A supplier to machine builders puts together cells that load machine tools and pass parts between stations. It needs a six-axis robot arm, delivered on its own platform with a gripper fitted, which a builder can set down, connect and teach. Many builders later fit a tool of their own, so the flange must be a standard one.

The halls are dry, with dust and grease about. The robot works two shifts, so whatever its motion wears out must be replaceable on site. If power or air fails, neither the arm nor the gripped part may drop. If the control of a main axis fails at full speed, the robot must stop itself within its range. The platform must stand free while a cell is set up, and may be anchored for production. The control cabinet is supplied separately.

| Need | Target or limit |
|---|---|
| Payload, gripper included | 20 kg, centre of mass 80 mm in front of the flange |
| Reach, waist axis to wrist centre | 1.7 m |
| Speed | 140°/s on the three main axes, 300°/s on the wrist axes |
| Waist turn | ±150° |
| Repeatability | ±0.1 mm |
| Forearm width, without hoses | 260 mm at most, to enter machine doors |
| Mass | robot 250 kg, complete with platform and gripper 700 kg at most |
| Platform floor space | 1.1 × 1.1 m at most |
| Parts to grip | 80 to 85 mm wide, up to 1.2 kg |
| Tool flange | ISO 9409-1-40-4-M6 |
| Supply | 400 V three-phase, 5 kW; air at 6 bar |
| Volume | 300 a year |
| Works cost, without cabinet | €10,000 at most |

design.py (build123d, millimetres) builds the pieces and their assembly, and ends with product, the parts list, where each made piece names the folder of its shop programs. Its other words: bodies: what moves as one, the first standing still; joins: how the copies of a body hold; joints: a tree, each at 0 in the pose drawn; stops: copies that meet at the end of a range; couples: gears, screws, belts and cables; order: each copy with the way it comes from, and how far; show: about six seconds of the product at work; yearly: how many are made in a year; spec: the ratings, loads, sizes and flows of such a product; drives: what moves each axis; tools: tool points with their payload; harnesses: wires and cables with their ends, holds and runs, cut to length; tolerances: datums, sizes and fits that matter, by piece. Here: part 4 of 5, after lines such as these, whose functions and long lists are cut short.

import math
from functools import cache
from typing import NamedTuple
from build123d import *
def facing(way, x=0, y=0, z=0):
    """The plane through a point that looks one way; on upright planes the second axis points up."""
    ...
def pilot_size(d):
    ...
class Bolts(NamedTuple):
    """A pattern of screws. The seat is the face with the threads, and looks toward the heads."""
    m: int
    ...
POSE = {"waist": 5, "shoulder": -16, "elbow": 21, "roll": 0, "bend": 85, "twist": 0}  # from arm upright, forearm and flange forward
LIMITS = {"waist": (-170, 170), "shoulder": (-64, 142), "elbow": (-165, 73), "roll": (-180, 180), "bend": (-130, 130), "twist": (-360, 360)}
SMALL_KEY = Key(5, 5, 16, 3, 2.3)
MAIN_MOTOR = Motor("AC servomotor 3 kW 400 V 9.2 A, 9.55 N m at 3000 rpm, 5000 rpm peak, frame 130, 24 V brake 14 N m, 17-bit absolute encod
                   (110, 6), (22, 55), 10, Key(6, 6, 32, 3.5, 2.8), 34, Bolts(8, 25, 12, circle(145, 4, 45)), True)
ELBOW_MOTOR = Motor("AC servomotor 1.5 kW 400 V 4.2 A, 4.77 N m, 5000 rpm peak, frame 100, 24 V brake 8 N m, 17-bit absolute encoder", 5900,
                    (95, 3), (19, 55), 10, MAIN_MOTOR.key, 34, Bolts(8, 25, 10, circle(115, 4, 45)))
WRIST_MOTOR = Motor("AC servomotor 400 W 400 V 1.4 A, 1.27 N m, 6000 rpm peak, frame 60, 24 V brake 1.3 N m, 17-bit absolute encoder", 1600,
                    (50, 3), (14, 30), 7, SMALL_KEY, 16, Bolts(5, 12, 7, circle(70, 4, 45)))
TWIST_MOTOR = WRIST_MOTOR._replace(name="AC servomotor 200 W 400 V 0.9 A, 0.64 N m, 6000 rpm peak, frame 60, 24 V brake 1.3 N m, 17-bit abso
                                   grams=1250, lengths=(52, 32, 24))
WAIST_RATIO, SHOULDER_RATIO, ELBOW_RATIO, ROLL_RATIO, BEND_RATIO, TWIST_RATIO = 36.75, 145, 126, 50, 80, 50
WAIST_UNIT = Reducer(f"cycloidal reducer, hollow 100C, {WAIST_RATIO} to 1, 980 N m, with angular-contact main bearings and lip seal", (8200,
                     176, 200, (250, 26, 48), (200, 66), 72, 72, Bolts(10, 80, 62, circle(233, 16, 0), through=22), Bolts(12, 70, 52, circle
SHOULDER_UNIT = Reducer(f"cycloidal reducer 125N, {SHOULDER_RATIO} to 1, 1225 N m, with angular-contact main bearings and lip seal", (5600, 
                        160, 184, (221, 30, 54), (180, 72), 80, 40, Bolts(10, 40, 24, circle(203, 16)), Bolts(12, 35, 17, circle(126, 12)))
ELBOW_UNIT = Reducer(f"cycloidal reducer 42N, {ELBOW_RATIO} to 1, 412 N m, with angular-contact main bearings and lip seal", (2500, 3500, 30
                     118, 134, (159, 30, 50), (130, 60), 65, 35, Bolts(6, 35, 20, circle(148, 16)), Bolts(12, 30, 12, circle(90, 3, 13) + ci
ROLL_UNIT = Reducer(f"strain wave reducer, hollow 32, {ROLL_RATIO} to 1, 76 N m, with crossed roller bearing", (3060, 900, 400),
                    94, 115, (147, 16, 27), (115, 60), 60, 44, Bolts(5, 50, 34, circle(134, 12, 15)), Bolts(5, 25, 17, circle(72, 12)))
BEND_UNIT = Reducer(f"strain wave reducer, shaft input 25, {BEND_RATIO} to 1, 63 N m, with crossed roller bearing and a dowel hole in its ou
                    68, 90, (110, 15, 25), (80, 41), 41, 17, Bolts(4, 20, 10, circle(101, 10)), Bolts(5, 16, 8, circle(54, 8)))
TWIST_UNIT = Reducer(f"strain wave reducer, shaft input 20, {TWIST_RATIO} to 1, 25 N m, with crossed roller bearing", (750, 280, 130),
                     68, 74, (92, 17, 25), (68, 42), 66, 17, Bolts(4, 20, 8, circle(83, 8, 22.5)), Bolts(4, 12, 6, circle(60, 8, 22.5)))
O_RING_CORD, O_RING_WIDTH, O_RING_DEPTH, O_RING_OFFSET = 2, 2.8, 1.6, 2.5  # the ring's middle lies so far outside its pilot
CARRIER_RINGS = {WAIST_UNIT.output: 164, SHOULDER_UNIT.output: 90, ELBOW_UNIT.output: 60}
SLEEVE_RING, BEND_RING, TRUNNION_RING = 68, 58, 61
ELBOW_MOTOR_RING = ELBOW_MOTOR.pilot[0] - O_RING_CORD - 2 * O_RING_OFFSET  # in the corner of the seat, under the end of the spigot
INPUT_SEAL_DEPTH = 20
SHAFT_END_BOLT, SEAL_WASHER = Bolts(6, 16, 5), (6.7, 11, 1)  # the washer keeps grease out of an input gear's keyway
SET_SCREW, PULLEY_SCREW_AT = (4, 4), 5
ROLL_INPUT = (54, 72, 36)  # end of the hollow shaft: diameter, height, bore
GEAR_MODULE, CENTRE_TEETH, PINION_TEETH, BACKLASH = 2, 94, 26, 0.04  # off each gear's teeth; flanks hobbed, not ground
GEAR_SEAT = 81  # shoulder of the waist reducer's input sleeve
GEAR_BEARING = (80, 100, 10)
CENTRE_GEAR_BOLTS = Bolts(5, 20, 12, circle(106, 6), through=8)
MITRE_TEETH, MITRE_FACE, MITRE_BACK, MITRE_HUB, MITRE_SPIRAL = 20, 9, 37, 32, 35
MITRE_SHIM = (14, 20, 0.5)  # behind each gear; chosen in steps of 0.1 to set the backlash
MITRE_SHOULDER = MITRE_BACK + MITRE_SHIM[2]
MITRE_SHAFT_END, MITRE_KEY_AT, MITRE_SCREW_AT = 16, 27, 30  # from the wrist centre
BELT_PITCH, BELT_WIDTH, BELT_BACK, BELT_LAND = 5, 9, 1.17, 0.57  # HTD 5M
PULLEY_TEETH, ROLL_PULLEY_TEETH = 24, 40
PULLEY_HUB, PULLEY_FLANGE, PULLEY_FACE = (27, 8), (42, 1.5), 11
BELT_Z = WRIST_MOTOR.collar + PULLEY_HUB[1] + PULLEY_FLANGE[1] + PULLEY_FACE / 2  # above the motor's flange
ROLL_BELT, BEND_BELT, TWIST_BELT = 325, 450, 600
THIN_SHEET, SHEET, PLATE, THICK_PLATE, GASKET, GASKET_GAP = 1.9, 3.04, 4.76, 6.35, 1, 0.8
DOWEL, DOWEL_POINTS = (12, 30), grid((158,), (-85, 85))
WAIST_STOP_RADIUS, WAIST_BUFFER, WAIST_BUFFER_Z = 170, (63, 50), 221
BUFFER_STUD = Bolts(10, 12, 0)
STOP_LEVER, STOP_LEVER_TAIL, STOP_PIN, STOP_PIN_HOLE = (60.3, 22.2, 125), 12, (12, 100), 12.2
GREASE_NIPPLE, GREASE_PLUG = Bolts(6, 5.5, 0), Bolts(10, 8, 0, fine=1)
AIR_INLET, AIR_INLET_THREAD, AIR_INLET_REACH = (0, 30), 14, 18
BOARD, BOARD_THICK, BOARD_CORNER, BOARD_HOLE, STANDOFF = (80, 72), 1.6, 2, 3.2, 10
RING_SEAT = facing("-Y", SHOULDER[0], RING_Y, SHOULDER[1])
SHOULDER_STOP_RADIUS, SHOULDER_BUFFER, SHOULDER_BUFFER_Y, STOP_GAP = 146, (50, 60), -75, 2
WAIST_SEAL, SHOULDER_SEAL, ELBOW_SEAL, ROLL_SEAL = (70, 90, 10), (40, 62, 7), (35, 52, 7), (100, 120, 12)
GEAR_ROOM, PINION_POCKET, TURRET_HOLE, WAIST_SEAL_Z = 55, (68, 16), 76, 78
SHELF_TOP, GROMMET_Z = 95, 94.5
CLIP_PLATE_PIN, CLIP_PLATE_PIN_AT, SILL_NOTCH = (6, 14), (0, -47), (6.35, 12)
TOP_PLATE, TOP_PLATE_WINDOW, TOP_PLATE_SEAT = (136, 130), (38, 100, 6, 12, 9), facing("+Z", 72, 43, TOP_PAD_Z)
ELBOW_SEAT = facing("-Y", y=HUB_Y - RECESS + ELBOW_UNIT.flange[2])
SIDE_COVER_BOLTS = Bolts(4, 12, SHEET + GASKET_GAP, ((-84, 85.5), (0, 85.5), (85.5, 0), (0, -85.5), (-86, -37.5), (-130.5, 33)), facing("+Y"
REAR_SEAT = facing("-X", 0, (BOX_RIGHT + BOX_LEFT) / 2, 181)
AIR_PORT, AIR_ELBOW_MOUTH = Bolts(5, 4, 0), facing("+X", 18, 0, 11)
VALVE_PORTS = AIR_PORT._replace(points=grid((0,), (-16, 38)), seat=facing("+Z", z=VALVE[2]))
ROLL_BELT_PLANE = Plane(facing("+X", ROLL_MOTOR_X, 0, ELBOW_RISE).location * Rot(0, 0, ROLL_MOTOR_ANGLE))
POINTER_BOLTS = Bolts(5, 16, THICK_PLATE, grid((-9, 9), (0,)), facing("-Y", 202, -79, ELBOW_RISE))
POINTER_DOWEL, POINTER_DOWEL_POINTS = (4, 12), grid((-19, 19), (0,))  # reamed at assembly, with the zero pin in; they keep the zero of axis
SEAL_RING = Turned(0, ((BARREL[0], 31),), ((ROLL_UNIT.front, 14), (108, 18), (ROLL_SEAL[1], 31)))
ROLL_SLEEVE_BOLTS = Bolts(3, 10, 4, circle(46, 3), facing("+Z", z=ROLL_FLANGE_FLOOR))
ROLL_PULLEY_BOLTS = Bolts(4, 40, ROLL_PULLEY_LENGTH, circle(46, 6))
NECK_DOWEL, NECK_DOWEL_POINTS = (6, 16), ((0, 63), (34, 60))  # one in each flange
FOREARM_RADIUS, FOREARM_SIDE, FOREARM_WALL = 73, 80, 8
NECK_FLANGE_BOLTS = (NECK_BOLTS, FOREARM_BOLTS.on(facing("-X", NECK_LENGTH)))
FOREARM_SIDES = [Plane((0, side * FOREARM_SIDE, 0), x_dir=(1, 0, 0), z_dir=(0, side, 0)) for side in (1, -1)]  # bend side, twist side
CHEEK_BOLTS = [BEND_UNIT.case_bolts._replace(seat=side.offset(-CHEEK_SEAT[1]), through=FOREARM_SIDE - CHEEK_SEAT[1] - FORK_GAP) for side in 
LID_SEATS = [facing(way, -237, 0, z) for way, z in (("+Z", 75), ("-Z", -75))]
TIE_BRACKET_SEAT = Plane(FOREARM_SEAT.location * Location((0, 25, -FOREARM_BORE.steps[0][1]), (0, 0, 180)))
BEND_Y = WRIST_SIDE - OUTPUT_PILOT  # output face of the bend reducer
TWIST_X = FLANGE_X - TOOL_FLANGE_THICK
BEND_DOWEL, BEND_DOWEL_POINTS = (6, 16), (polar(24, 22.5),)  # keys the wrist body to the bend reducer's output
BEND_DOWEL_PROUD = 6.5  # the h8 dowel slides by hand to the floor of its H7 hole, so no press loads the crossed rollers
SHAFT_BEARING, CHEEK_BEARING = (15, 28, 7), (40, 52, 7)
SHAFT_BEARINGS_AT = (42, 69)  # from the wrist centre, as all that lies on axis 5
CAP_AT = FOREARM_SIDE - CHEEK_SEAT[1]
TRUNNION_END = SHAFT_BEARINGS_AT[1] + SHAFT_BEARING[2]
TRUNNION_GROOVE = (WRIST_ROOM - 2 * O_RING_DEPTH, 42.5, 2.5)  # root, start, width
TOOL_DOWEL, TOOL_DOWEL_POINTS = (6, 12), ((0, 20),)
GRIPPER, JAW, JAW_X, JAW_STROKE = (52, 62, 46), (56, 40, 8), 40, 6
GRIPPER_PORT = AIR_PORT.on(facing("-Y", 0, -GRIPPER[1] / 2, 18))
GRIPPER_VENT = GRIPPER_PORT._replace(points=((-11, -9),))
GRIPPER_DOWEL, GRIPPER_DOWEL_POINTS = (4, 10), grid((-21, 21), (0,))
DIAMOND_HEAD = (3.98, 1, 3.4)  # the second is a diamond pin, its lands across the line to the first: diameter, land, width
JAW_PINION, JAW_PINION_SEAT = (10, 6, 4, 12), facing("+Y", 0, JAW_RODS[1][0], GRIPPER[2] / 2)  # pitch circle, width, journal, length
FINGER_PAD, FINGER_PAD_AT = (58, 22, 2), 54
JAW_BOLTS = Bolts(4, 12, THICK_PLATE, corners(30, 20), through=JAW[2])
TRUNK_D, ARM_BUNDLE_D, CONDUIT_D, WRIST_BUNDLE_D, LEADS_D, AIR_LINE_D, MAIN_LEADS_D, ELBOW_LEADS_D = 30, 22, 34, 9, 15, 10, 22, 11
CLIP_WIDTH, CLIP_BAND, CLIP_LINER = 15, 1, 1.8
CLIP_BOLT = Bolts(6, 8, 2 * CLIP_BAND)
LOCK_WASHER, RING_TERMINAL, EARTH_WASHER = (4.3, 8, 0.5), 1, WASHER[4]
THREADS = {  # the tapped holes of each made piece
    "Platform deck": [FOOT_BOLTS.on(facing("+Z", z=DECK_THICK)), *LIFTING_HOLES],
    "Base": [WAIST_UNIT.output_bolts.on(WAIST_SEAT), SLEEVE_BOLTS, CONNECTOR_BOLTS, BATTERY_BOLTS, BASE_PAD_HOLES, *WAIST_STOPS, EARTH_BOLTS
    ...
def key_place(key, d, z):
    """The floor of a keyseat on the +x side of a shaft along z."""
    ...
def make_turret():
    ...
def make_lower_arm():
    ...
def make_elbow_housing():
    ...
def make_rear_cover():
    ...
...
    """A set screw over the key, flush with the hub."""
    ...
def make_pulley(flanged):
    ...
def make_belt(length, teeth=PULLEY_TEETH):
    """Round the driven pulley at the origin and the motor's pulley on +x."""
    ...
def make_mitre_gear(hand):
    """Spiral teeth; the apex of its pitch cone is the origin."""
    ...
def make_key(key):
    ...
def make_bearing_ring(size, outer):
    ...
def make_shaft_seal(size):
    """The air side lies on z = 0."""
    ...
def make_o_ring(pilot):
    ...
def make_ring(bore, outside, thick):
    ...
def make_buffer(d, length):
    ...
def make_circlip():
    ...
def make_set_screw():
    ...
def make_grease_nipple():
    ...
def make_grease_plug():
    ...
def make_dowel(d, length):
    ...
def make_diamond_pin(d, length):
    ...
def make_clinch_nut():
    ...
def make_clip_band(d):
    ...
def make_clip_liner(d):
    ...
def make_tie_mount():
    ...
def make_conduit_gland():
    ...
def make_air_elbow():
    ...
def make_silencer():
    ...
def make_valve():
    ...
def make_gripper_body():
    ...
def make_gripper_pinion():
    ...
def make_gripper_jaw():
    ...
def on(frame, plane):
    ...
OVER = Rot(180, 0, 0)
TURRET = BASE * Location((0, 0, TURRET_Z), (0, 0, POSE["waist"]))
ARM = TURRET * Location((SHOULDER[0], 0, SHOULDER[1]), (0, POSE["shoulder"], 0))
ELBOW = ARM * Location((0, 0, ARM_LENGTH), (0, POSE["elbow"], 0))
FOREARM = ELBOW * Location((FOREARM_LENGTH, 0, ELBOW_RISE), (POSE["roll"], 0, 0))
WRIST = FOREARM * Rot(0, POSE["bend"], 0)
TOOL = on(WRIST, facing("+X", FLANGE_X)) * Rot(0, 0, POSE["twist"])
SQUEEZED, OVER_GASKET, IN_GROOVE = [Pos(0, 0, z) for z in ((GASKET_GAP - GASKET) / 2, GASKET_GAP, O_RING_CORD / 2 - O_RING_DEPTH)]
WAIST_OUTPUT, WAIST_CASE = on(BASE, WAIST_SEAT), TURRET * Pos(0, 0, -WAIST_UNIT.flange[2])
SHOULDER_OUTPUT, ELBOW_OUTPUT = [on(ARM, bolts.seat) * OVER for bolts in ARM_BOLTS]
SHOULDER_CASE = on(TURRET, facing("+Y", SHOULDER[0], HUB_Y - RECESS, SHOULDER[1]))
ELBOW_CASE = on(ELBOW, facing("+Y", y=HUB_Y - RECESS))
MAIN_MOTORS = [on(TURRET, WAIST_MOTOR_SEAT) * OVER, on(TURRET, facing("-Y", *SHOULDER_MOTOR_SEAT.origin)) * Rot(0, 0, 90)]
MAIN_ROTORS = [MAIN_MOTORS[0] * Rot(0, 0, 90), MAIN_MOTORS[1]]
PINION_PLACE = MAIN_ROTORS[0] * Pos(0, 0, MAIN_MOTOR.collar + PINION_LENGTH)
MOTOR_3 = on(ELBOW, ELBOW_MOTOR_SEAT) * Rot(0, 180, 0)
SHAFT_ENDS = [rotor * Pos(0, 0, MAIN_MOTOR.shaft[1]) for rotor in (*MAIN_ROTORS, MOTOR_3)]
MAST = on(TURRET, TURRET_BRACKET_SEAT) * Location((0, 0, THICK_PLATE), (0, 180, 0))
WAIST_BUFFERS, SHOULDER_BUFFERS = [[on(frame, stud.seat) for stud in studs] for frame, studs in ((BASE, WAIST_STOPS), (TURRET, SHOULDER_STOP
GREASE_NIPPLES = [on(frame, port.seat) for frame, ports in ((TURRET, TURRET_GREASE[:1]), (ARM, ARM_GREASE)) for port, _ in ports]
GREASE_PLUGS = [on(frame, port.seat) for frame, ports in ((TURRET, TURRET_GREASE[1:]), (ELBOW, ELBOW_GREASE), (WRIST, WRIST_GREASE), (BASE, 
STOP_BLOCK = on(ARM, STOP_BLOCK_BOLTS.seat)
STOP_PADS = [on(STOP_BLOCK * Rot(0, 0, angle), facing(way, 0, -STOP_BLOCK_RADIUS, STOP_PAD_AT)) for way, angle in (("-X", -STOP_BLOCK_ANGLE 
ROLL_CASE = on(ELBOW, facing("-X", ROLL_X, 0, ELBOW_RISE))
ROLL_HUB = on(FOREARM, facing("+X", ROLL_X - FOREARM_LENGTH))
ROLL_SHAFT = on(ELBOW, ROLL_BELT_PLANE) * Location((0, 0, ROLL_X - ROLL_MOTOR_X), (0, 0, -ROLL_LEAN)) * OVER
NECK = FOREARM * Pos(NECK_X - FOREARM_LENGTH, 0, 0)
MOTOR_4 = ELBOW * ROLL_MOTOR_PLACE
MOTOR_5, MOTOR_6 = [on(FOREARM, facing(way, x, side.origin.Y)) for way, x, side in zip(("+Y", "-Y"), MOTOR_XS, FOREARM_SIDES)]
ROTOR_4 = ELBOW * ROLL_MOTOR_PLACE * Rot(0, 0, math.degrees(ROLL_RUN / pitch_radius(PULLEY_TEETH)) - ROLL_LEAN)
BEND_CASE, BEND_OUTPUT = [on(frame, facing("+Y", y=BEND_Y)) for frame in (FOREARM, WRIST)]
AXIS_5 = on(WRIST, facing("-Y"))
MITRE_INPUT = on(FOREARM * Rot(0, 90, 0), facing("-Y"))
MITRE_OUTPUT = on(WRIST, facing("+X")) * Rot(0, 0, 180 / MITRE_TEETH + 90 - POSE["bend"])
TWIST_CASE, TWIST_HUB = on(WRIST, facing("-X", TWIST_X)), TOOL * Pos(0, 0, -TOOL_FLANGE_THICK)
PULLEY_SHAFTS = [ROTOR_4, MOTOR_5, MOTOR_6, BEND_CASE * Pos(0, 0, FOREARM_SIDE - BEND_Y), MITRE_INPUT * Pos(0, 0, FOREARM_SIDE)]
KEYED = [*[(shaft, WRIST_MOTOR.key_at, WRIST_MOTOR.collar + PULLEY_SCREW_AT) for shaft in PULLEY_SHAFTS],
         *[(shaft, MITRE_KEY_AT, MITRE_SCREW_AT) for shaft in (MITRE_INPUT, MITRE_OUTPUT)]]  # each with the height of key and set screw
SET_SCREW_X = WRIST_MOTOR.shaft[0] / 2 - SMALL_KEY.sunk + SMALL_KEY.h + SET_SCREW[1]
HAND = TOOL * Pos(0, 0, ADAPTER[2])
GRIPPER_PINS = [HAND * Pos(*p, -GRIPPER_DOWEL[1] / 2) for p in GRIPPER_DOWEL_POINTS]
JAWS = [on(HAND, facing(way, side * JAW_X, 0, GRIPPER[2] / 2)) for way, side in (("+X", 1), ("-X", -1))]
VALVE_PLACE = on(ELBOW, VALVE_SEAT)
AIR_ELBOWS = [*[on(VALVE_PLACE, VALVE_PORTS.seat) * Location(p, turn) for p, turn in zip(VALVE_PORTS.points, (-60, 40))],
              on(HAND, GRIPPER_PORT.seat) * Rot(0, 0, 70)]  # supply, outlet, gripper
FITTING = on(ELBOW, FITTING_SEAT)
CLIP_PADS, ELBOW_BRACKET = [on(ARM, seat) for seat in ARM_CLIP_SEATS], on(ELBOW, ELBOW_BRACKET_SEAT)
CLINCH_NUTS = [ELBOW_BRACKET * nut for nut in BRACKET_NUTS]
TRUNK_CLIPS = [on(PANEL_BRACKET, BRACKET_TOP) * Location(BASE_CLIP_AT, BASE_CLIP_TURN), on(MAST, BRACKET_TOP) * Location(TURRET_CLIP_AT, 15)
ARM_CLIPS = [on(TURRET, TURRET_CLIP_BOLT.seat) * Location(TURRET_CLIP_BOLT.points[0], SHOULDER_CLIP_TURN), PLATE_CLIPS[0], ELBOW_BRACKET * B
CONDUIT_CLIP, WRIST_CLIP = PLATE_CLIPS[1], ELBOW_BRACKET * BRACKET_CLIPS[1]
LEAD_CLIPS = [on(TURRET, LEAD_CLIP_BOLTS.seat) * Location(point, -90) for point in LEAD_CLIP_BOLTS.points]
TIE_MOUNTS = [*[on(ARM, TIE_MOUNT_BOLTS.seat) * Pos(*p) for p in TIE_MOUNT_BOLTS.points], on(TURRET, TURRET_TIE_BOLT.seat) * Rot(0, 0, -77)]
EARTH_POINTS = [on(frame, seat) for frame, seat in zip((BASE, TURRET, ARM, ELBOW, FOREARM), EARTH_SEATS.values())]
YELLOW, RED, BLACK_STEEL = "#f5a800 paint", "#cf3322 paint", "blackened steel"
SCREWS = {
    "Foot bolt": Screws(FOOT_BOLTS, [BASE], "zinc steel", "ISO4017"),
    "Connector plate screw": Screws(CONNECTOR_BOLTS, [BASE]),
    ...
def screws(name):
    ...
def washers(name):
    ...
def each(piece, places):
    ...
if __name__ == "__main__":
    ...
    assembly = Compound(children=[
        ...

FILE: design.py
        WAIST_CASE * Pos(0, 0, GEAR_SEAT) * make_centre_gear(),  # Centre gear-1
        TURRET * Pos(0, 0, GEAR_ROOM) * make_bearing_ring(GEAR_BEARING, True),  # Gear bearing outer-1
        TURRET * Pos(0, 0, GEAR_ROOM) * make_bearing_ring(GEAR_BEARING, False),  # Gear bearing inner-1
        TURRET * Pos(0, 0, WAIST_SEAL_Z) * OVER * make_shaft_seal(WAIST_SEAL),  # Waist seal-1
        TURRET * make_turret(),  # Turret-1
        MAST * make_turret_bracket(),  # Turret bracket-1
        TURRET * Pos(0, 0, GROMMET_Z) * make_waist_grommet(),  # Waist grommet-1
        *each(make_buffer(*SHOULDER_BUFFER), SHOULDER_BUFFERS),  # Shoulder buffer
        *each(make_motor_stator(MAIN_MOTOR), MAIN_MOTORS),  # Main motor stator
        *each(make_motor_brake(MAIN_MOTOR), MAIN_MOTORS),  # Main motor brake
        *each(make_motor_encoder(MAIN_MOTOR), MAIN_MOTORS),  # Main motor encoder
        *each(make_motor_rotor(MAIN_MOTOR), MAIN_ROTORS),  # Main motor rotor
        *each(make_key(MAIN_MOTOR.key), [on(rotor, key_place(m.key, m.shaft[0], m.key_at)) for rotor, m in zip((*MAIN_ROTORS, MOTOR_3), (MAIN_MOTOR, MAIN_MOTOR, ELBOW_MOTOR))]),  # Main key
        PINION_PLACE * OVER * make_waist_pinion(),  # Waist pinion-1
        PINION_PLACE * make_pinion_washer(),  # Pinion washer-1

        SHOULDER_CASE * make_cycloidal_case(SHOULDER_UNIT),  # Shoulder reducer case-1
        SHOULDER_OUTPUT * make_cycloidal_carrier(SHOULDER_UNIT),  # Shoulder reducer output-1
        MAIN_ROTORS[1] * make_input_gear(SHOULDER_UNIT, MAIN_MOTOR),  # Shoulder reducer input-1
        on(TURRET, RING_SEAT) * OVER * IN_GROOVE * make_o_ring(SHOULDER_UNIT.rear[0]),  # Shoulder case O-ring-1
        SHOULDER_OUTPUT * OVER * IN_GROOVE * make_o_ring(CARRIER_RINGS[SHOULDER_UNIT.output]),  # Shoulder hub O-ring-1
        *each(make_o_ring(MAIN_MOTOR.pilot[0]), [motor * IN_GROOVE for motor in MAIN_MOTORS]),  # Main motor O-ring
        MAIN_MOTORS[1] * Pos(0, 0, INPUT_SEAL_DEPTH - SHOULDER_SEAL[2]) * make_shaft_seal(SHOULDER_SEAL),  # Shoulder seal-1
        *each(make_ring(*SEAL_WASHER), [end * Pos(0, 0, SHAFT_END_BOLT.grip) * OVER for end in SHAFT_ENDS[1:]]),  # Seal washer
        ARM * make_lower_arm(),  # Lower arm-1
        STOP_BLOCK * make_stop_block(),  # Stop block-1
        *each(make_stop_pad(), STOP_PADS),  # Stop pad
        *each(make_grease_nipple(), GREASE_NIPPLES),  # Grease nipple
        *each(make_grease_plug(), GREASE_PLUGS),  # Grease plug

        ELBOW_CASE * make_cycloidal_case(ELBOW_UNIT),  # Elbow reducer case-1
        ELBOW_OUTPUT * make_cycloidal_carrier(ELBOW_UNIT),  # Elbow reducer output-1
        MOTOR_3 * make_input_gear(ELBOW_UNIT, ELBOW_MOTOR),  # Elbow reducer input-1
        on(ELBOW, ELBOW_SEAT) * OVER * IN_GROOVE * make_o_ring(ELBOW_UNIT.rear[0]),  # Elbow case O-ring-1
        ELBOW_OUTPUT * OVER * IN_GROOVE * make_o_ring(CARRIER_RINGS[ELBOW_UNIT.output]),  # Elbow hub O-ring-1
        MOTOR_3 * Pos(0, 0, ELBOW_MOTOR.pilot[1] + O_RING_DEPTH / 2) * make_o_ring(ELBOW_MOTOR_RING),  # Elbow motor O-ring-1
        MOTOR_3 * Pos(0, 0, INPUT_SEAL_DEPTH - ELBOW_SEAL[2]) * make_shaft_seal(ELBOW_SEAL),  # Elbow seal-1
        MOTOR_3 * make_motor_stator(ELBOW_MOTOR),  # Elbow motor stator-1
        MOTOR_3 * make_motor_brake(ELBOW_MOTOR),  # Elbow motor brake-1
        MOTOR_3 * make_motor_encoder(ELBOW_MOTOR),  # Elbow motor encoder-1
        MOTOR_3 * make_motor_rotor(ELBOW_MOTOR),  # Elbow motor rotor-1
        ELBOW * make_elbow_housing(),  # Elbow housing-1
        on(ELBOW, SIDE_COVER_BOLTS.seat) * SQUEEZED * make_side_gasket(),  # Side gasket-1
        on(ELBOW, SIDE_COVER_BOLTS.seat) * OVER_GASKET * make_side_cover(),  # Side cover-1
        on(ELBOW, REAR_SEAT) * SQUEEZED * make_rear_gasket(),  # Rear gasket-1
        on(ELBOW, REAR_SEAT) * OVER_GASKET * make_rear_cover(),  # Rear cover-1
        FITTING * make_conduit_gland(),  # Conduit gland-1
        VALVE_PLACE * make_valve(),  # Valve-1
        *each(make_air_elbow(), AIR_ELBOWS),  # Air elbow
        on(ELBOW, TOP_PLATE_SEAT) * make_top_plate(),  # Top plate-1
        on(ELBOW, POINTER_BOLTS.seat) * make_roll_pointer(),  # Roll pointer-1
        *each(make_dowel(*POINTER_DOWEL), [on(ELBOW, POINTER_BOLTS.seat) * Pos(*p, -POINTER_DOWEL[1] / 2) for p in POINTER_DOWEL_POINTS]),  # Pointer dowel

        ROLL_CASE * make_wave_case(ROLL_UNIT),  # Roll reducer case-1
        ROLL_HUB * OVER * make_wave_output(ROLL_UNIT),  # Roll reducer output-1
        ROLL_SHAFT * make_roll_input(),  # Roll reducer input-1
        ROLL_SHAFT * Pos(0, 0, ROLL_INPUT[1]) * make_roll_pulley(),  # Roll pulley-1
        on(ELBOW, ROLL_BELT_PLANE.offset(BELT_Z)) * make_belt(ROLL_BELT, ROLL_PULLEY_TEETH),  # Roll belt-1
        ROLL_CASE * Pos(0, 0, ROLL_UNIT.flange[1]) * OVER * make_seal_ring(),  # Seal ring-1
        ROLL_CASE * Pos(0, 0, ROLL_UNIT.flange[1] - SEAL_RING.inside[1][1] - ROLL_SEAL[2]) * make_shaft_seal(ROLL_SEAL),  # Roll seal-1
        ROLL_HUB * make_roll_flange(),  # Roll flange-1
        on(ROLL_HUB, ROLL_SLEEVE_BOLTS.seat) * make_roll_sleeve(),  # Roll sleeve-1
        NECK * make_neck(),  # Neck-1
        *each(make_dowel(*NECK_DOWEL), [on(NECK, bolts.seat) * Pos(*p, -NECK_DOWEL[1] / 2) for bolts, p in zip(NECK_FLANGE_BOLTS, NECK_DOWEL_POINTS)]),  # Neck dowel

        FOREARM * make_forearm(),  # Forearm-1
        on(FOREARM, TIE_BRACKET_SEAT) * Location((0, 0, THIN_SHEET), (0, 180, 0)) * make_tie_bracket(),  # Tie bracket-1
        *each(make_lid_gasket(), [on(FOREARM, seat) * SQUEEZED for seat in LID_SEATS]),  # Lid gasket
        *each(make_forearm_lid(), [on(FOREARM, seat) * OVER_GASKET for seat in LID_SEATS]),  # Forearm lid
        *each(make_cover_gasket(), [on(FOREARM, side) * SQUEEZED for side in FOREARM_SIDES]),  # Cover gasket
        *each(make_belt_cover(), [on(FOREARM, side) * OVER_GASKET for side in FOREARM_SIDES]),  # Belt cover
        *each(make_motor_plate(), [MOTOR_4, MOTOR_5, MOTOR_6]),  # Motor plate
        *each(make_motor_stator(WRIST_MOTOR), [MOTOR_4, MOTOR_5]),  # Wrist motor stator
        *each(make_motor_brake(WRIST_MOTOR), [MOTOR_4, MOTOR_5]),  # Wrist motor brake
        *each(make_motor_encoder(WRIST_MOTOR), [MOTOR_4, MOTOR_5]),  # Wrist motor encoder
        *each(make_motor_rotor(WRIST_MOTOR), [ROTOR_4, MOTOR_5]),  # Wrist motor rotor
        MOTOR_6 * make_motor_stator(TWIST_MOTOR),  # Twist motor stator-1
        MOTOR_6 * make_motor_brake(TWIST_MOTOR),  # Twist motor brake-1
        MOTOR_6 * make_motor_encoder(TWIST_MOTOR),  # Twist motor encoder-1
        MOTOR_6 * make_motor_rotor(TWIST_MOTOR),  # Twist motor rotor-1
        *each(make_pulley(True), [shaft * Pos(0, 0, WRIST_MOTOR.collar) for shaft in PULLEY_SHAFTS[:3]]),  # Pulley
        *each(make_pulley(False), [shaft * Pos(0, 0, WRIST_MOTOR.collar) for shaft in PULLEY_SHAFTS[3:]]),  # Plain pulley
        *each(make_key(SMALL_KEY), [on(shaft, key_place(SMALL_KEY, WRIST_MOTOR.shaft[0], z)) for shaft, z, _ in KEYED]),  # Small key
        *each(make_set_screw(), [on(shaft, facing("+X", SET_SCREW_X, 0, z)) for shaft, _, z in KEYED]),  # Set screw
        on(FOREARM, facing("+Y", y=FOREARM_SIDE + BELT_Z)) * make_belt(BEND_BELT),  # Bend belt-1
        MOTOR_6 * Pos(0, 0, BELT_Z) * make_belt(TWIST_BELT),  # Twist belt-1

        BEND_CASE * make_wave_case(BEND_UNIT),  # Bend reducer case-1
        BEND_OUTPUT * make_wave_output(BEND_UNIT),  # Bend reducer output-1
        BEND_CASE * make_wave_input(BEND_UNIT, *[FOREARM_SIDE - BEND_Y + z for z in (WRIST_MOTOR.collar, WRIST_MOTOR.key_at, WRIST_MOTOR.shaft[1])]),  # Bend reducer input-1
        BEND_OUTPUT * Pos(*BEND_DOWEL_POINTS[0], -BEND_DOWEL_PROUD) * make_dowel(pilot_size(BEND_DOWEL[0]), BEND_DOWEL[1]),  # Bend dowel-1
        WRIST * make_wrist_body(),  # Wrist body-1
        AXIS_5 * make_trunnion(),  # Trunnion-1
        BEND_OUTPUT * OVER * IN_GROOVE * make_o_ring(BEND_RING),  # Bend hub O-ring-1
        AXIS_5 * Pos(0, 0, TRUNNION_GROOVE[1] + TRUNNION_GROOVE[2] / 2) * make_o_ring(TRUNNION_RING),  # Trunnion O-ring-1
        TWIST_CASE * Pos(0, 0, TWIST_UNIT.flange[2]) * IN_GROOVE * make_o_ring(TWIST_UNIT.rear[0]),  # Twist case O-ring-1
        on(FOREARM, CHEEK_BOLTS[1].seat) * make_bearing_cap(),  # Bearing cap-1
        AXIS_5 * Pos(0, 0, CAP_AT) * make_bearing_ring(CHEEK_BEARING, True),  # Cheek bearing outer-1
        AXIS_5 * Pos(0, 0, CAP_AT) * make_bearing_ring(CHEEK_BEARING, False),  # Cheek bearing inner-1
        *each(make_bearing_ring(SHAFT_BEARING, True), [AXIS_5 * Pos(0, 0, z) for z in SHAFT_BEARINGS_AT]),  # Shaft bearing outer
        *each(make_bearing_ring(SHAFT_BEARING, False), [AXIS_5 * Pos(0, 0, z) for z in SHAFT_BEARINGS_AT]),  # Shaft bearing inner
        MITRE_INPUT * make_mitre_shaft(),  # Mitre shaft-1
        MITRE_INPUT * Pos(0, 0, TRUNNION_END) * make_circlip(),  # Circlip-1
        *each(make_ring(*MITRE_SHIM), [shaft * Pos(0, 0, MITRE_BACK) for shaft in (MITRE_INPUT, MITRE_OUTPUT)]),  # Mitre shim
        MITRE_INPUT * make_mitre_gear(-1),  # Left mitre gear-1
        MITRE_OUTPUT * make_mitre_gear(1),  # Right mitre gear-1
        TWIST_CASE * make_wave_case(TWIST_UNIT),  # Twist reducer case-1
        TWIST_HUB * OVER * make_wave_output(TWIST_UNIT),  # Twist reducer output-1
        MITRE_OUTPUT * Pos(0, 0, TWIST_X) * OVER * make_wave_input(TWIST_UNIT, *[TWIST_X - x for x in (MITRE_SHOULDER, MITRE_KEY_AT, MITRE_SHAFT_END)]),  # Twist reducer input-1
        TWIST_HUB * make_tool_flange(),  # Tool flange-1

        TOOL * Pos(*TOOL_DOWEL_POINTS[0], -TOOL_DOWEL[1] / 2) * make_dowel(*TOOL_DOWEL),  # Tool dowel-1
        TOOL * make_gripper_adapter(),  # Gripper adapter-1
        GRIPPER_PINS[0] * make_dowel(*GRIPPER_DOWEL),  # Gripper dowel-1
        GRIPPER_PINS[1] * make_diamond_pin(*GRIPPER_DOWEL),  # Gripper diamond pin-1
        HAND * make_gripper_body(),  # Gripper body-1
        on(HAND, GRIPPER_VENT.seat) * Pos(*GRIPPER_VENT.points[0]) * make_silencer(),  # Silencer-1
        on(HAND, JAW_PINION_SEAT) * make_gripper_pinion(),  # Gripper pinion-1
        *each(make_gripper_jaw(), JAWS),  # Gripper jaw
        *each(make_finger_plate(), JAWS),  # Finger plate
        *each(make_finger(), [jaw * Pos(0, 0, THICK_PLATE) for jaw in JAWS]),  # Finger
        *each(make_finger_pad(), [jaw * Pos(0, FINGER_PAD_AT, THICK_PLATE - FINGER_PAD[2]) for jaw in JAWS]),  # Finger pad

        CLIP_PADS[0] * make_clip_plate(),  # Clip plate-1
        CLIP_PADS[0] * Pos(*CLIP_PLATE_PIN_AT, -THICK_PLATE) * make_dowel(*CLIP_PLATE_PIN),  # Clip plate pin-1
        ELBOW_BRACKET * make_elbow_bracket(),  # Elbow bracket-1
        *each(make_clinch_nut(), CLINCH_NUTS),  # Clinch nut
        *each(make_clip_band(TRUNK_D), TRUNK_CLIPS),  # Trunk clip
        *each(make_clip_liner(TRUNK_D), TRUNK_CLIPS),  # Trunk clip liner
        *each(make_clip_band(ARM_BUNDLE_D), ARM_CLIPS),  # Arm clip
        *each(make_clip_liner(ARM_BUNDLE_D), ARM_CLIPS),  # Arm clip liner
        CONDUIT_CLIP * make_clip_band(CONDUIT_D),  # Conduit clip-1
        CONDUIT_CLIP * make_clip_liner(CONDUIT_D),  # Conduit clip liner-1
        WRIST_CLIP * make_clip_band(WRIST_BUNDLE_D),  # Wrist clip-1
        WRIST_CLIP * make_clip_liner(WRIST_BUNDLE_D),  # Wrist clip liner-1
        *each(make_clip_band(LEADS_D), LEAD_CLIPS),  # Lead clip
        *each(make_clip_liner(LEADS_D), LEAD_CLIPS),  # Lead clip liner
        *each(make_tie_mount(), TIE_MOUNTS),  # Tie mount

        *screws("Foot bolt"),  # Foot bolt
        *screws("Connector plate screw"),  # Connector plate screw
        *screws("Socket screw"),  # Socket screw
        *screws("Base bracket screw"),  # Base bracket screw
        *screws("Battery cover screw"),  # Battery cover screw
        *screws("Standoff screw"),  # Standoff screw
        *screws("Board screw"),  # Board screw
        *screws("Waist sleeve screw"),  # Waist sleeve screw
        *screws("Waist carrier screw"),  # Waist carrier screw
        *screws("Centre gear screw"),  # Centre gear screw
        *screws("Turret screw"),  # Turret screw
        *screws("Main motor screw"),  # Main motor screw
        *screws("Shaft end screw"),  # Shaft end screw
        *screws("Turret bracket screw"),  # Turret bracket screw
        *screws("Shoulder case screw"),  # Shoulder case screw
        *screws("Shoulder hub screw"),  # Shoulder hub screw
        *screws("Elbow hub screw"),  # Elbow hub screw
        *screws("Stop block screw"),  # Stop block screw
        *screws("Arm pad screw"),  # Arm pad screw
        *screws("Tie mount screw"),  # Tie mount screw
        *screws("Elbow case screw"),  # Elbow case screw
        *screws("Elbow motor screw"),  # Elbow motor screw
        *screws("Elbow wall screw"),  # Elbow wall screw
        *screws("Side cover screw"),  # Side cover screw
        *screws("Rear cover screw"),  # Rear cover screw
        *screws("Conduit gland screw"),  # Conduit gland screw
        *screws("Valve screw"),  # Valve screw
        *screws("Top plate screw"),  # Top plate screw
        *screws("Pointer screw"),  # Pointer screw
        *screws("Roll case screw"),  # Roll case screw
        *screws("Roll pulley screw"),  # Roll pulley screw
        *screws("Roll output screw"),  # Roll output screw
        *screws("Roll sleeve screw"),  # Roll sleeve screw
        *screws("Wrist motor screw"),  # Wrist motor screw
        *screws("Motor plate screw"),  # Motor plate screw
        *washers("Motor plate screw"),  # Motor plate washer
        *screws("Neck screw"),  # Neck screw
        *washers("Neck screw"),  # Neck washer
        *screws("Forearm screw"),  # Forearm screw
        *washers("Forearm screw"),  # Forearm washer
        *screws("Tie bracket screw"),  # Tie bracket screw
        *screws("Cheek screw"),  # Cheek screw
        *screws("Lid screw"),  # Lid screw
        *screws("Belt cover screw"),  # Belt cover screw
        *screws("Bend output screw"),  # Bend output screw

        *washers("Bend output screw"),  # Bend output washer
        *screws("Trunnion screw"),  # Trunnion screw
        *screws("Twist case screw"),  # Twist case screw
        *screws("Tool flange screw"),  # Tool flange screw
        *screws("Adapter screw"),  # Adapter screw
        *screws("Gripper screw"),  # Gripper screw
        *screws("Jaw screw"),  # Jaw screw
        *screws("Finger screw"),  # Finger screw
        *screws("Clip screw"),  # Clip screw
        *each(make_ring(*LOCK_WASHER), EARTH_POINTS),  # Earth lock washer
        *each(make_ring(*EARTH_WASHER), [point * Pos(0, 0, LOCK_WASHER[2] + RING_TERMINAL) for point in EARTH_POINTS]),  # Earth washer
        *screws("Earth screw"),  # Earth screw
    ])


# ================================================================ the lists of the product
def at(frame, *point):
    return [round(v, 3) for v in (frame * Pos(*point)).position] if point else [round(v, 3) for v in frame.position]


def move(frame, *shift):
    return [round(v, 6) for v in (frame * Pos(*shift)).position - frame.position]


def way(frame, *direction):
    return move(frame, *Vector(direction or (0, 0, 1)).normalized())


def copies(name, *numbers):
    return [f"{name}-{k}" for k in numbers]


def set_of(name, *which):
    """The copies of a kind of screw: all, or those of the patterns named by their numbers."""
    count = len(SCREWS[name].bolts.points)
    return [f"{name}-{(k - 1) * count + j + 1}" for k in which or range(1, len(SCREWS[name].frames) + 1) for j in range(count)]


def washers_of(name, *which):
    return [copy.replace("screw", "washer") for copy in set_of(name, *which)]


def parts(*names):
    """Copies by name: a kind of screw gives all of its copies, another bare name its only one."""
    return [copy for name in names for copy in (set_of(name) if name in SCREWS else [name] if name[-1].isdigit() else [f"{name}-1"])]


def motor_case(name, k=1):
    return [f"{name} motor {part}-{k}" for part in ("stator", "brake", "encoder")]


def motor_unit(name, k=1):
    return [*motor_case(name, k), f"{name} motor rotor-{k}"]


def reducer_unit(name, *which):
    return [f"{name} reducer {part}-1" for part in which or ("case", "output", "input")]


def clip(name, k=1):
    return [f"{name} clip-{k}", f"{name} clip liner-{k}"]


def earth(k):
    return [f"Earth {part}-{k}" for part in ("lock washer", "washer", "screw")]


def rings(name, k=1):
    return [f"{name} bearing outer-{k}", f"{name} bearing inner-{k}"]


def threads(*patterns, male=False):
    return [{"male": male, "d": b.m, "pitch": b.pitch, "from": at(b.seat.location, x, y, 0), "to": at(b.seat.location, x, y, -(b.length if male else b.thread))}
            for b in patterns for x, y in b.points]


def made(material, finish, *names):
    return {name: {"folder": name.lower().replace(" ", "_"), "material": material, "finish": finish, **({"threads": threads(*THREADS[name])} if name in THREADS else {})}
            for name in names}


def bought(name, material, finish, grams, **more):
    return {"bought": name, "material": material, "finish": finish, "grams": round(grams, 1), **{word: value for word, value in more.items() if value}}


def motor_pieces(name, motor):
    shares = {"stator": 0.55, "rotor": 0.22, "brake": 0.18, "encoder": 0.05}
    return {f"{name} motor {part}": bought(motor.name, "steel", "bright steel" if part == "rotor" else "black paint", share * motor.grams,
                                           threads=part == "rotor" and threads(*rotor_threads(motor))) for part, share in shares.items()}


def reducer_pieces(name, unit, case_finish, *input_bolts):
    tapped_in = {"case": [unit.case_bolts.on(facing("+Z", z=unit.flange[2]))] if unit is WAIST_UNIT else [],
                 "output": [] if unit is WAIST_UNIT else [unit.output_bolts.on(facing("-Z"))], "input": input_bolts}
    return {f"{name} reducer {part}": bought(unit.name, "alloy steel", case_finish if part == "case" else BLACK_STEEL, grams, threads=threads(*bolts))
            for (part, bolts), grams in zip(tapped_in.items(), unit.grams)}


def bearing_pieces(name, sold_as, grams):
    return {f"{name} bearing {ring}": bought(sold_as, "bearing steel", "ground steel", share * grams) for ring, share in (("outer", 0.6), ("inner", 0.4))}


def clip_pieces(name, d):
    sold_as = f"rubber-lined cable clip DIN 3016, {d} x {CLIP_WIDTH}, for M6"
    return {f"{name} clip": bought(sold_as, "zinc steel", "zinc steel", 0.6 * d), f"{name} clip liner": bought(sold_as, "rubber", "black rubber", 0.14 * d, flexible=True)}


def o_ring(pilot):
    return {"bought": f"ORING {pilot + 2 * O_RING_OFFSET - O_RING_CORD:g}x{O_RING_CORD}", "material": "rubber NBR", "finish": "black rubber"}


def shaft_seal(size):
    return bought("rotary shaft seal {} x {} x {}, type A, nbr".format(*size), "rubber NBR", "black rubber", 0.06 * size[1] * size[2])


def buffer(size):
    sold_as = "polyurethane buffer {} x {}, 95 Shore A, on a steel plate with stud M{}".format(*size, BUFFER_STUD.m)
    return bought(sold_as, "rubber", "#d99a1e plastic", 0.0012 * size[0] ** 2 * size[1], threads=threads(BUFFER_STUD, male=True))


def belt(length):
    return bought(f"timing belt round-tooth 5 mm, 9 wide, endless, {length} long, {length // BELT_PITCH} teeth", "rubber", "black rubber", 0.03 * length, flexible=True)


CONNECTOR = "heavy-duty connector 16B, 40 poles and earth, 16 A 500 V: bulkhead housing, hood and gland"
PNEUMATIC_GRIPPER = "pneumatic gripper cylinder, parallel jaws on a rack and pinion, single-acting, spring-closed with 110 N, opened at 6 bar, stroke 12"
INLET_THREAD = Bolts(AIR_INLET_THREAD, AIR_INLET_REACH, 0, fine=1)
PIECES = {
    **made("mild steel S235", RED, "Platform deck", "Platform foot"),
    **made("ductile iron", YELLOW, "Base", "Turret", "Lower arm"),
    **made("aluminium A356", YELLOW, "Elbow housing", "Rear cover", "Neck", "Forearm", "Belt cover", "Wrist body"),  # the four links are heat-treated to T6 before machining
    **made("aluminium 5052-H32", YELLOW, "Side cover", "Forearm lid", "Top plate"),
    **made("mild steel S235", YELLOW, "Connector plate", "Battery cover", "Turret bracket", "Stop block", "Roll pointer"),
    **made("mild steel S235", "zinc steel", "Base bracket", "Clip plate", "Motor plate"),
    **made("steel DC01", "zinc steel", "Tie bracket", "Elbow bracket"),
    **made("TPU", "#3a3722 plastic", "Stop pad"),
    **made("rubber NBR", "black rubber", "Side gasket", "Rear gasket", "Cover gasket", "Lid gasket", "Connector gasket", "Battery gasket"),
    **made("rubber NBR", "#6b6a48 plastic", "Finger pad"),
    **made("alloy steel 42CrMo4", BLACK_STEEL, "Stop lever"),
    **made("alloy steel 42CrMo4", "grey steel", "Centre gear", "Waist pinion"),
    **made("steel C45", BLACK_STEEL, "Waist sleeve", "Pinion washer", "Trunnion", "Mitre shaft", "Tool flange"),
    **made("steel C45", YELLOW, "Roll flange"),
    **made("aluminium 6061-T6", YELLOW, "Seal ring"),
    **made("aluminium 6061-T6", "aluminium", "Roll pulley", "Bearing cap", "Gripper adapter"),
    **made("aluminium 6061-T6", "black paint", "Finger plate"),
    **made("acetal (POM)", "#dcdccf plastic", "Roll sleeve"),
    **made("ABS", "#dcdccf plastic", "Finger"),
    **made("FR4", "green", "Battery board"),
    **motor_pieces("Main", MAIN_MOTOR), **motor_pieces("Elbow", ELBOW_MOTOR), **motor_pieces("Wrist", WRIST_MOTOR), **motor_pieces("Twist", TWIST_MOTOR),
    **reducer_pieces("Waist", WAIST_UNIT, YELLOW, CENTRE_GEAR_BOLTS.on(facing("+Z", z=GEAR_SEAT))),
    **reducer_pieces("Shoulder", SHOULDER_UNIT, YELLOW), **reducer_pieces("Elbow", ELBOW_UNIT, YELLOW),
    **reducer_pieces("Roll", ROLL_UNIT, YELLOW, ROLL_PULLEY_BOLTS.on(facing("+Z", z=ROLL_INPUT[1]))),
    **reducer_pieces("Bend", BEND_UNIT, "grey steel"), **reducer_pieces("Twist", TWIST_UNIT, YELLOW),
    **bearing_pieces("Gear", "thin section bearing 80 x 100 x 10, radial, 15 kN", 150),
    **bearing_pieces("Cheek", "sealed ball bearing 6808-2RS, 40 x 52 x 7", 33),
    **bearing_pieces("Shaft", "sealed ball bearing 6902-2RS, 15 x 28 x 7", 16),
    **{f"{name} case O-ring": o_ring(unit.rear[0]) for name, unit in (("Waist", WAIST_UNIT), ("Shoulder", SHOULDER_UNIT), ("Elbow", ELBOW_UNIT), ("Twist", TWIST_UNIT))},
    **{f"{name} hub O-ring": o_ring(d) for name, d in zip(("Waist", "Shoulder", "Elbow"), CARRIER_RINGS.values())},
    "Main motor O-ring": o_ring(MAIN_MOTOR.pilot[0]), "Elbow motor O-ring": o_ring(ELBOW_MOTOR_RING),
    "Sleeve O-ring": o_ring(SLEEVE_RING), "Bend hub O-ring": o_ring(BEND_RING), "Trunnion O-ring": o_ring(TRUNNION_RING),
    "Seal washer": bought("bonded seal M6, 6.7 x 11 x 1, nitrile, 400 bar", "steel", "zinc steel", 0.4),
    "Waist seal": shaft_seal(WAIST_SEAL), "Shoulder seal": shaft_seal(SHOULDER_SEAL), "Elbow seal": shaft_seal(ELBOW_SEAL), "Roll seal": shaft_seal(ROLL_SEAL),
    "Roll belt": belt(ROLL_BELT), "Bend belt": belt(BEND_BELT), "Twist belt": belt(TWIST_BELT),
    **{name: bought(f"timing pulley HTD 5M, 24 teeth, 9 mm belt, {kind}, bore 14, keyway", "aluminium 6061", "aluminium", grams,
                    threads=threads(set_screw_seat(PULLEY_HUB[0], PULLEY_SCREW_AT))) for name, kind, grams in (("Pulley", "flanged", 42), ("Plain pulley", "no flanges", 39))},
    **{f"{hand} mitre gear": bought(f"ground spiral mitre gear, module 2, 20 teeth, {hand.lower()} hand, hardened, bore 14, keyway", "alloy steel", "ground steel", 110,
                                    threads=threads(set_screw_seat(MITRE_HUB, MITRE_SCREW_AT))) for hand in ("Left", "Right")},
    "Mitre shim": bought("shim ring 14 x 20 x 0.5, steel, DIN 988", "steel", "bright steel", 0.6),
    "Main key": bought("parallel key DIN6885 A 6 x 6 x 32, steel C45", "steel C45", "bright steel", 8.6),
    "Small key": bought("parallel key DIN6885 A 5 x 5 x 16, steel C45", "steel C45", "bright steel", 2.9),
    "Set screw": {"bought": "ISO4026 M{}x{}".format(*SET_SCREW)},
    "Circlip": bought("shaft circlip DIN 471 15 x 1, groove 14.3 x 1.1", "spring steel", BLACK_STEEL, 0.7, flexible=True),
    **{name: {"bought": "ISO2338 {}x{}".format(*size)}
       for name, size in (("Base dowel", DOWEL), ("Neck dowel", NECK_DOWEL), ("Tool dowel", TOOL_DOWEL), ("Gripper dowel", GRIPPER_DOWEL),
                          ("Pointer dowel", POINTER_DOWEL), ("Clip plate pin", CLIP_PLATE_PIN))},
    "Bend dowel": bought("dowel pin {} h8 x {}, steel, ISO 2338".format(*BEND_DOWEL), "steel", "ground steel", 3.5),
    "Gripper diamond pin": bought("hardened, ground dowel pin {} m6 x {}, steel, diamond head {}, land {}".format(*GRIPPER_DOWEL, *DIAMOND_HEAD), "steel", "ground steel", 0.8),
    "Stop pin": bought("hardened dowel pin {} m6 x {}, steel, ISO 8734".format(*STOP_PIN), "steel", "ground steel", 88.7),
    "Clinch nut": {"bought": f"CLINCH M{CLIP_BOLT.m}", "finish": "zinc steel"},
    "Earth lock washer": bought("serrated lock washer DIN 6798 A 4.3", "spring steel", "zinc steel", 0.2),
    "Earth washer": {"bought": "ISO7089 M4"}, "Foot washer": {"bought": "ISO7089 M16"}, "Motor plate washer": {"bought": "ISO7089 M5"},
    "Neck washer": {"bought": "ISO7089 M6", "finish": YELLOW}, "Forearm washer": {"bought": "ISO7089 M6", "finish": YELLOW}, "Bend output washer": {"bought": "ISO7089 M5"},
    "Waist buffer": buffer(WAIST_BUFFER), "Shoulder buffer": buffer(SHOULDER_BUFFER),
    "Waist grommet": bought("slit open grommet for a 76 hole, bore 64, nbr", "rubber NBR", "black rubber", 30),
    "Grease nipple": bought("cone-head lubricating nipple M6", "zinc steel", "zinc steel", 3.1, threads=threads(GREASE_NIPPLE, male=True)),
    "Grease plug": bought("taper screw plug DIN906 M10x1, steel, hexagon socket 5", "mild steel S235", BLACK_STEEL, 3.9, threads=threads(GREASE_PLUG, male=True)),
    "Standoff": bought("brass board pillar M3 x 10, tapped through", "brass", "brass", 1.8, threads=threads(Bolts(3, 0, 0, seat=facing("-Z"), through=STANDOFF))),
    "Socket": bought(CONNECTOR, "aluminium", "dark grey paint", 260), "Hood": bought(CONNECTOR, "aluminium", "dark grey paint", 330), "Hood gland": bought(CONNECTOR, "brass", "nickel", 90),
    "Air inlet": bought("push-in bulkhead fitting M14x1, 6 mm tube", "brass", "nickel", 24, threads=threads(INLET_THREAD, male=True)),
    "Inlet nut": bought("hex lock nut M14x1, 17 across flats, 4 high", "brass", "nickel", 3, threads=threads(INLET_THREAD._replace(seat=facing("-Z"), through=4))),
    "Air elbow": bought("one-touch air elbow, M5 to 6 mm tube, 10 bar", "brass", "nickel", 6, threads=threads(AIR_PORT, male=True)),
    "Valve": bought("pneumatic solenoid valve 3/2, M5, 24 V DC 1 W, closed at rest", "aluminium", "black plastic", 70, threads=threads(VALVE_PORTS)),  # vents through its own silencer
    "Gripper body": bought(PNEUMATIC_GRIPPER, "aluminium", "aluminium", 350, threads=threads(GRIPPER_PORT, GRIPPER_VENT)),
    "Silencer": bought("sintered bronze silencer M5", "brass", "brass", 3, threads=threads(AIR_PORT, male=True)),
    "Gripper pinion": bought(PNEUMATIC_GRIPPER, "steel", "bright steel", 4),
    "Gripper jaw": bought(PNEUMATIC_GRIPPER, "steel", "bright steel", 90, threads=threads(JAW_BOLTS)),
    "Conduit gland": bought("straight flanged conduit gland, for 34.5 outside", "PA6", "black plastic", 35),
    "Tie mount": bought("screw-on cable tie saddle 18 x 12, for M4", "PA6", "black plastic", 1.4),
    **clip_pieces("Trunk", TRUNK_D), **clip_pieces("Arm", ARM_BUNDLE_D), **clip_pieces("Conduit", CONDUIT_D), **clip_pieces("Wrist", WRIST_BUNDLE_D),
    **clip_pieces("Lead", LEADS_D),
    **{name: {"bought": f"{s.standard} M{s.bolts.m}x{s.bolts.length}", "finish": s.finish} for name, s in SCREWS.items()},
}

BODIES = {
    "base": parts("Platform deck", "Base"),
    "turret": [*parts("Turret", "Waist reducer case", "Waist case O-ring", "Turret screw", "Gear bearing outer", "Waist seal", "Main motor screw", "Turret bracket",
                      "Turret bracket screw", "Shoulder reducer case", "Shoulder case O-ring", "Shoulder case screw", "Shoulder seal", "Grease nipple", "Waist grommet"), *earth(2),
               *motor_case("Main", 1), *motor_case("Main", 2), *copies("Main motor O-ring", 1, 2), *copies("Shoulder buffer", 1, 2),
               *copies("Grease plug", 1, 2), *clip("Trunk", 2), *clip("Arm", 1), *clip("Lead", 1), *clip("Lead", 2), *copies("Clip screw", 2, 3, 7, 8), "Tie mount-3", "Tie mount screw-3"],
    "centre gear": parts("Waist reducer input", "Centre gear", "Centre gear screw", "Gear bearing inner"),
    "waist rotor": parts("Main motor rotor-1", "Main key-1", "Waist pinion", "Pinion washer", "Shaft end screw-1"),
    "shoulder rotor": parts("Main motor rotor-2", "Main key-2", "Shoulder reducer input", "Seal washer-1", "Shaft end screw-2"),
    "lower arm": [*parts("Lower arm", "Shoulder reducer output", "Elbow reducer output", "Shoulder hub O-ring", "Elbow hub O-ring", "Shoulder hub screw", "Elbow hub screw",
                         "Stop block", "Stop block screw", "Arm pad screw", "Clip plate", "Clip plate pin"), *copies("Tie mount", 1, 2), *copies("Tie mount screw", 1, 2),
                  *copies("Stop pad", 1, 2), *copies("Grease nipple", 2, 3), *clip("Arm", 2), *clip("Conduit"), *copies("Clip screw", 4, 5), *earth(3)],
    "elbow housing": [*parts("Elbow housing", "Elbow reducer case", "Elbow case O-ring", "Elbow case screw", "Elbow motor O-ring", "Elbow seal", "Elbow motor screw", "Grease plug-3",
                             "Side gasket", "Side cover", "Side cover screw", "Rear gasket", "Rear cover", "Rear cover screw", "Conduit gland", "Conduit gland screw", "Valve",
                             "Valve screw", "Air elbow-1", "Air elbow-2", "Roll reducer case", "Roll case screw", "Seal ring", "Roll seal", "Roll belt", "Motor plate-1",
                             "Elbow bracket", "Elbow wall screw", "Top plate", "Top plate screw", "Roll pointer", "Pointer screw"),
                      *copies("Pointer dowel", 1, 2), *copies("Clinch nut", 1, 2, 3, 4), *copies("Clip screw", 6, 9), *clip("Arm", 3),
                      *motor_case("Elbow"), *motor_case("Wrist", 1), *set_of("Wrist motor screw", 1), *set_of("Motor plate screw", 1), *clip("Wrist"), *earth(4),
                      *washers_of("Motor plate screw", 1)],
    "elbow rotor": parts("Elbow motor rotor", "Main key-3", "Elbow reducer input", "Seal washer-2", "Shaft end screw-3"),
    "roll input": parts("Roll reducer input", "Roll pulley", "Roll pulley screw"),
    "roll rotor": parts("Wrist motor rotor-1", "Pulley-1", "Small key-1", "Set screw-1"),
    "forearm": [*parts("Forearm", "Neck", "Roll flange", "Roll reducer output", "Roll output screw", "Roll sleeve", "Roll sleeve screw", "Neck screw", "Forearm screw", "Tie bracket",
                       "Tie bracket screw", "Lid screw", "Belt cover screw", "Bend belt", "Twist belt", "Bend reducer case", "Bearing cap", "Cheek bearing outer", "Cheek screw"),
                *copies("Lid gasket", 1, 2), *copies("Forearm lid", 1, 2), *copies("Cover gasket", 1, 2), *copies("Belt cover", 1, 2), *copies("Motor plate", 2, 3),
                *motor_case("Wrist", 2), *motor_case("Twist"), *set_of("Wrist motor screw", 2, 3), *set_of("Motor plate screw", 2, 3), *earth(5),
                *copies("Neck dowel", 1, 2), *washers_of("Neck screw"), *washers_of("Forearm screw"), *washers_of("Motor plate screw", 2, 3)],
    "bend rotor": parts("Wrist motor rotor-2", "Pulley-2", "Small key-2", "Set screw-2"),
    "twist rotor": parts("Twist motor rotor", "Pulley-3", "Small key-3", "Set screw-3"),
    "bend input": parts("Bend reducer input", "Plain pulley-1", "Small key-4", "Set screw-4"),
    "wrist": parts("Wrist body", "Bend reducer output", "Bend output screw", "Bend dowel", "Trunnion", "Trunnion screw", "Cheek bearing inner", "Shaft bearing outer-1", "Shaft bearing outer-2",
                   "Twist reducer case", "Twist case screw", "Bend hub O-ring", "Trunnion O-ring", "Twist case O-ring", "Grease plug-4", "Grease plug-5",
                   *washers_of("Bend output screw")),
    "mitre shaft": parts("Mitre shaft", "Plain pulley-2", "Small key-5", "Set screw-5", "Left mitre gear", "Mitre shim-1", "Small key-6", "Set screw-6", "Circlip",
                         "Shaft bearing inner-1", "Shaft bearing inner-2"),
    "twist input": parts("Twist reducer input", "Right mitre gear", "Mitre shim-2", "Small key-7", "Set screw-7"),
    "flange": parts("Tool flange", "Twist reducer output", "Tool flange screw", "Tool dowel", "Gripper adapter", "Adapter screw", "Gripper body", "Gripper screw", "Air elbow-3",
                    "Gripper dowel", "Gripper diamond pin", "Silencer"),
    "jaw pinion": parts("Gripper pinion"),
    **{body: [*parts(f"Gripper jaw-{k}", f"Finger plate-{k}", f"Finger-{k}", f"Finger pad-{k}"), *set_of("Jaw screw", k), *set_of("Finger screw", k)]
       for k, body in ((1, "left jaw"), (2, "right jaw"))},
}


def axis(name, parent, body, frame, direction):
    return {"name": name, "type": "hinge", "on": parent, "moves": body, "at": at(frame), "axis": way(frame, *direction), "range": [end - POSE[name] for end in LIMITS[name]]}


def spindle(body, parent, frame, direction=(0, 0, 1)):
    return {"name": body, "type": "hinge", "on": parent, "moves": body, "at": at(frame), "axis": way(frame, *direction)}


JOINTS = [
    axis("waist", "base", "turret", TURRET, (0, 0, 1)),
    axis("shoulder", "turret", "lower arm", ARM, (0, 1, 0)),
    axis("elbow", "lower arm", "elbow housing", ELBOW, (0, 1, 0)),
    axis("roll", "elbow housing", "forearm", ROLL_HUB, (0, 0, 1)),
    axis("bend", "forearm", "wrist", WRIST, (0, 1, 0)),
    axis("twist", "wrist", "flange", TOOL, (0, 0, 1)),
    spindle("centre gear", "turret", TURRET), spindle("waist rotor", "turret", MAIN_MOTORS[0], (0, 0, -1)),
    spindle("shoulder rotor", "turret", SHOULDER_CASE), spindle("elbow rotor", "elbow housing", ELBOW_CASE),
    spindle("roll input", "elbow housing", ROLL_HUB), spindle("roll rotor", "elbow housing", MOTOR_4),
    spindle("bend input", "forearm", BEND_CASE), spindle("bend rotor", "forearm", MOTOR_5),
    spindle("twist input", "wrist", MITRE_OUTPUT), spindle("mitre shaft", "wrist", MITRE_INPUT), spindle("twist rotor", "forearm", MOTOR_6),
    *[{"name": name, "type": "slide", "on": "flange", "moves": body, "at": at(jaw), "axis": way(jaw, 0, 0, -1), "range": [0, JAW_STROKE]}
      for name, body, jaw in (("grip", "left jaw", JAWS[0]), ("right jaw", "right jaw", JAWS[1]))],
    spindle("jaw pinion", "flange", on(HAND, JAW_PINION_SEAT), (0, 0, -1)),
]


def geared(follower, joint, ratio):
    name = joint.capitalize()
    return {"follows": follower, "drive": joint, "ratio": ratio, "between": [f"{name} reducer input-1", f"{name} reducer output-1"], "unit": True}


COUPLES = [
    geared("centre gear", "waist", -WAIST_RATIO),
    {"follows": "waist rotor", "drive": "centre gear", "ratio": -CENTRE_TEETH / PINION_TEETH, "between": ["Waist pinion-1", "Centre gear-1"]},
    geared("shoulder rotor", "shoulder", SHOULDER_RATIO),
    geared("elbow rotor", "elbow", -ELBOW_RATIO),
    geared("roll input", "roll", -ROLL_RATIO),
    {"follows": "roll rotor", "drive": "roll input", "between": ["Pulley-1", "Roll pulley-1"], "belt": "Roll belt-1"},
    geared("bend input", "bend", -BEND_RATIO),
    {"follows": "bend rotor", "drive": "bend input", "between": ["Pulley-2", "Plain pulley-1"], "belt": "Bend belt-1"},
    geared("twist input", "twist", -TWIST_RATIO),
    {"follows": "mitre shaft", "drive": "twist input", "ratio": -1, "between": ["Left mitre gear-1", "Right mitre gear-1"]},
    # Bending also rolls one mitre gear round the other, and motor 6 turns with it to make that up
    {"follows": "twist rotor", "drive": "mitre shaft", "between": ["Pulley-3", "Plain pulley-2"], "belt": "Twist belt-1"},
    {"follows": "jaw pinion", "drive": "grip", "ratio": math.degrees(2 / JAW_PINION[0]), "between": ["Gripper pinion-1", "Gripper jaw-1"], "unit": True},
    {"follows": "right jaw", "drive": "jaw pinion", "ratio": math.radians(JAW_PINION[0] / 2), "between": ["Gripper jaw-2", "Gripper pinion-1"], "unit": True},
]


def drive(joint, motor, k, rated, peak, speed):
    return {"joint": joint, "by": [f"{motor} motor stator-{k}", f"{motor} motor rotor-{k}"], "rated": rated, "peak": peak, "speed": speed, "brake": True}


# The lesser of the reducer's rating and motor x ratio x efficiency (cycloidal 0.8, strain wave 0.7); motors peak at three times their rating.
# The controller adds up the loads of axes 1 to 3. One alone starts at a rate of full speed in 0.4 s, several together in 0.6 s; the rate falls to half at full speed.
# Stretched out with 20 kg 89 mm off the flange, that asks at most 1320, 1980 and 790 N m of them,
# and tilts the output bearings of axes 1 and 4 with 2400 and 530 N m, of 2450 and 580 allowed, centrifugal forces included.
DRIVES = [drive("waist", "Main", 1, 980, 2450, 170), drive("shoulder", "Main", 2, 1100, 3060, 160), drive("elbow", "Elbow", 1, 412, 1029, 170),
          drive("roll", "Wrist", 1, 74, 216, 360), drive("bend", "Wrist", 2, 63, 137, 360), {**drive("twist", "Twist", 1, 22, 56, 550), "with": "bend"},
          {"joint": "grip", "by": ["Gripper body-1", "Gripper jaw-1"], "rated": 110, "peak": 110, "speed": 60}]  # for parts 78 to 87 wide, of up to 1.5 kg: the pads hold 66 N


def put(names, frame=None, travel=60, direction=(0, 0, 1)):
    """A step of assembly: the copies come in along a direction of that frame."""
    names = [names] if names[0] == "@" else parts(names) if isinstance(names, str) else names
    return {"put": names, **({"from": way(frame, *direction), "travel": travel} if frame else {})}


def back(names, frame, travel=60):
    return put(names, frame, travel, (0, 0, -1))


def fasten(name, *which):
    """One step for each pattern of these screws."""
    bolts, frames = SCREWS[name][:2]
    return [put(set_of(name, k), on(frames[k - 1], bolts.seat), bolts.length + 25) for k in which or range(1, len(frames) + 1)]


def fasten_main_motor(k):
    """These screws go down the corner flutes of the motor on a long key."""
    bolts, frames = SCREWS["Main motor screw"][:2]
    seat = on(frames[k - 1], bolts.seat)
    return [{"put": [copy], "path": [move(seat, 0, 0, bolts.length + 8), move(seat, 0.1 * x, 0.1 * y, sum(MAIN_MOTOR.lengths))]}
            for copy, (x, y) in zip(set_of("Main motor screw", k), bolts.points)]
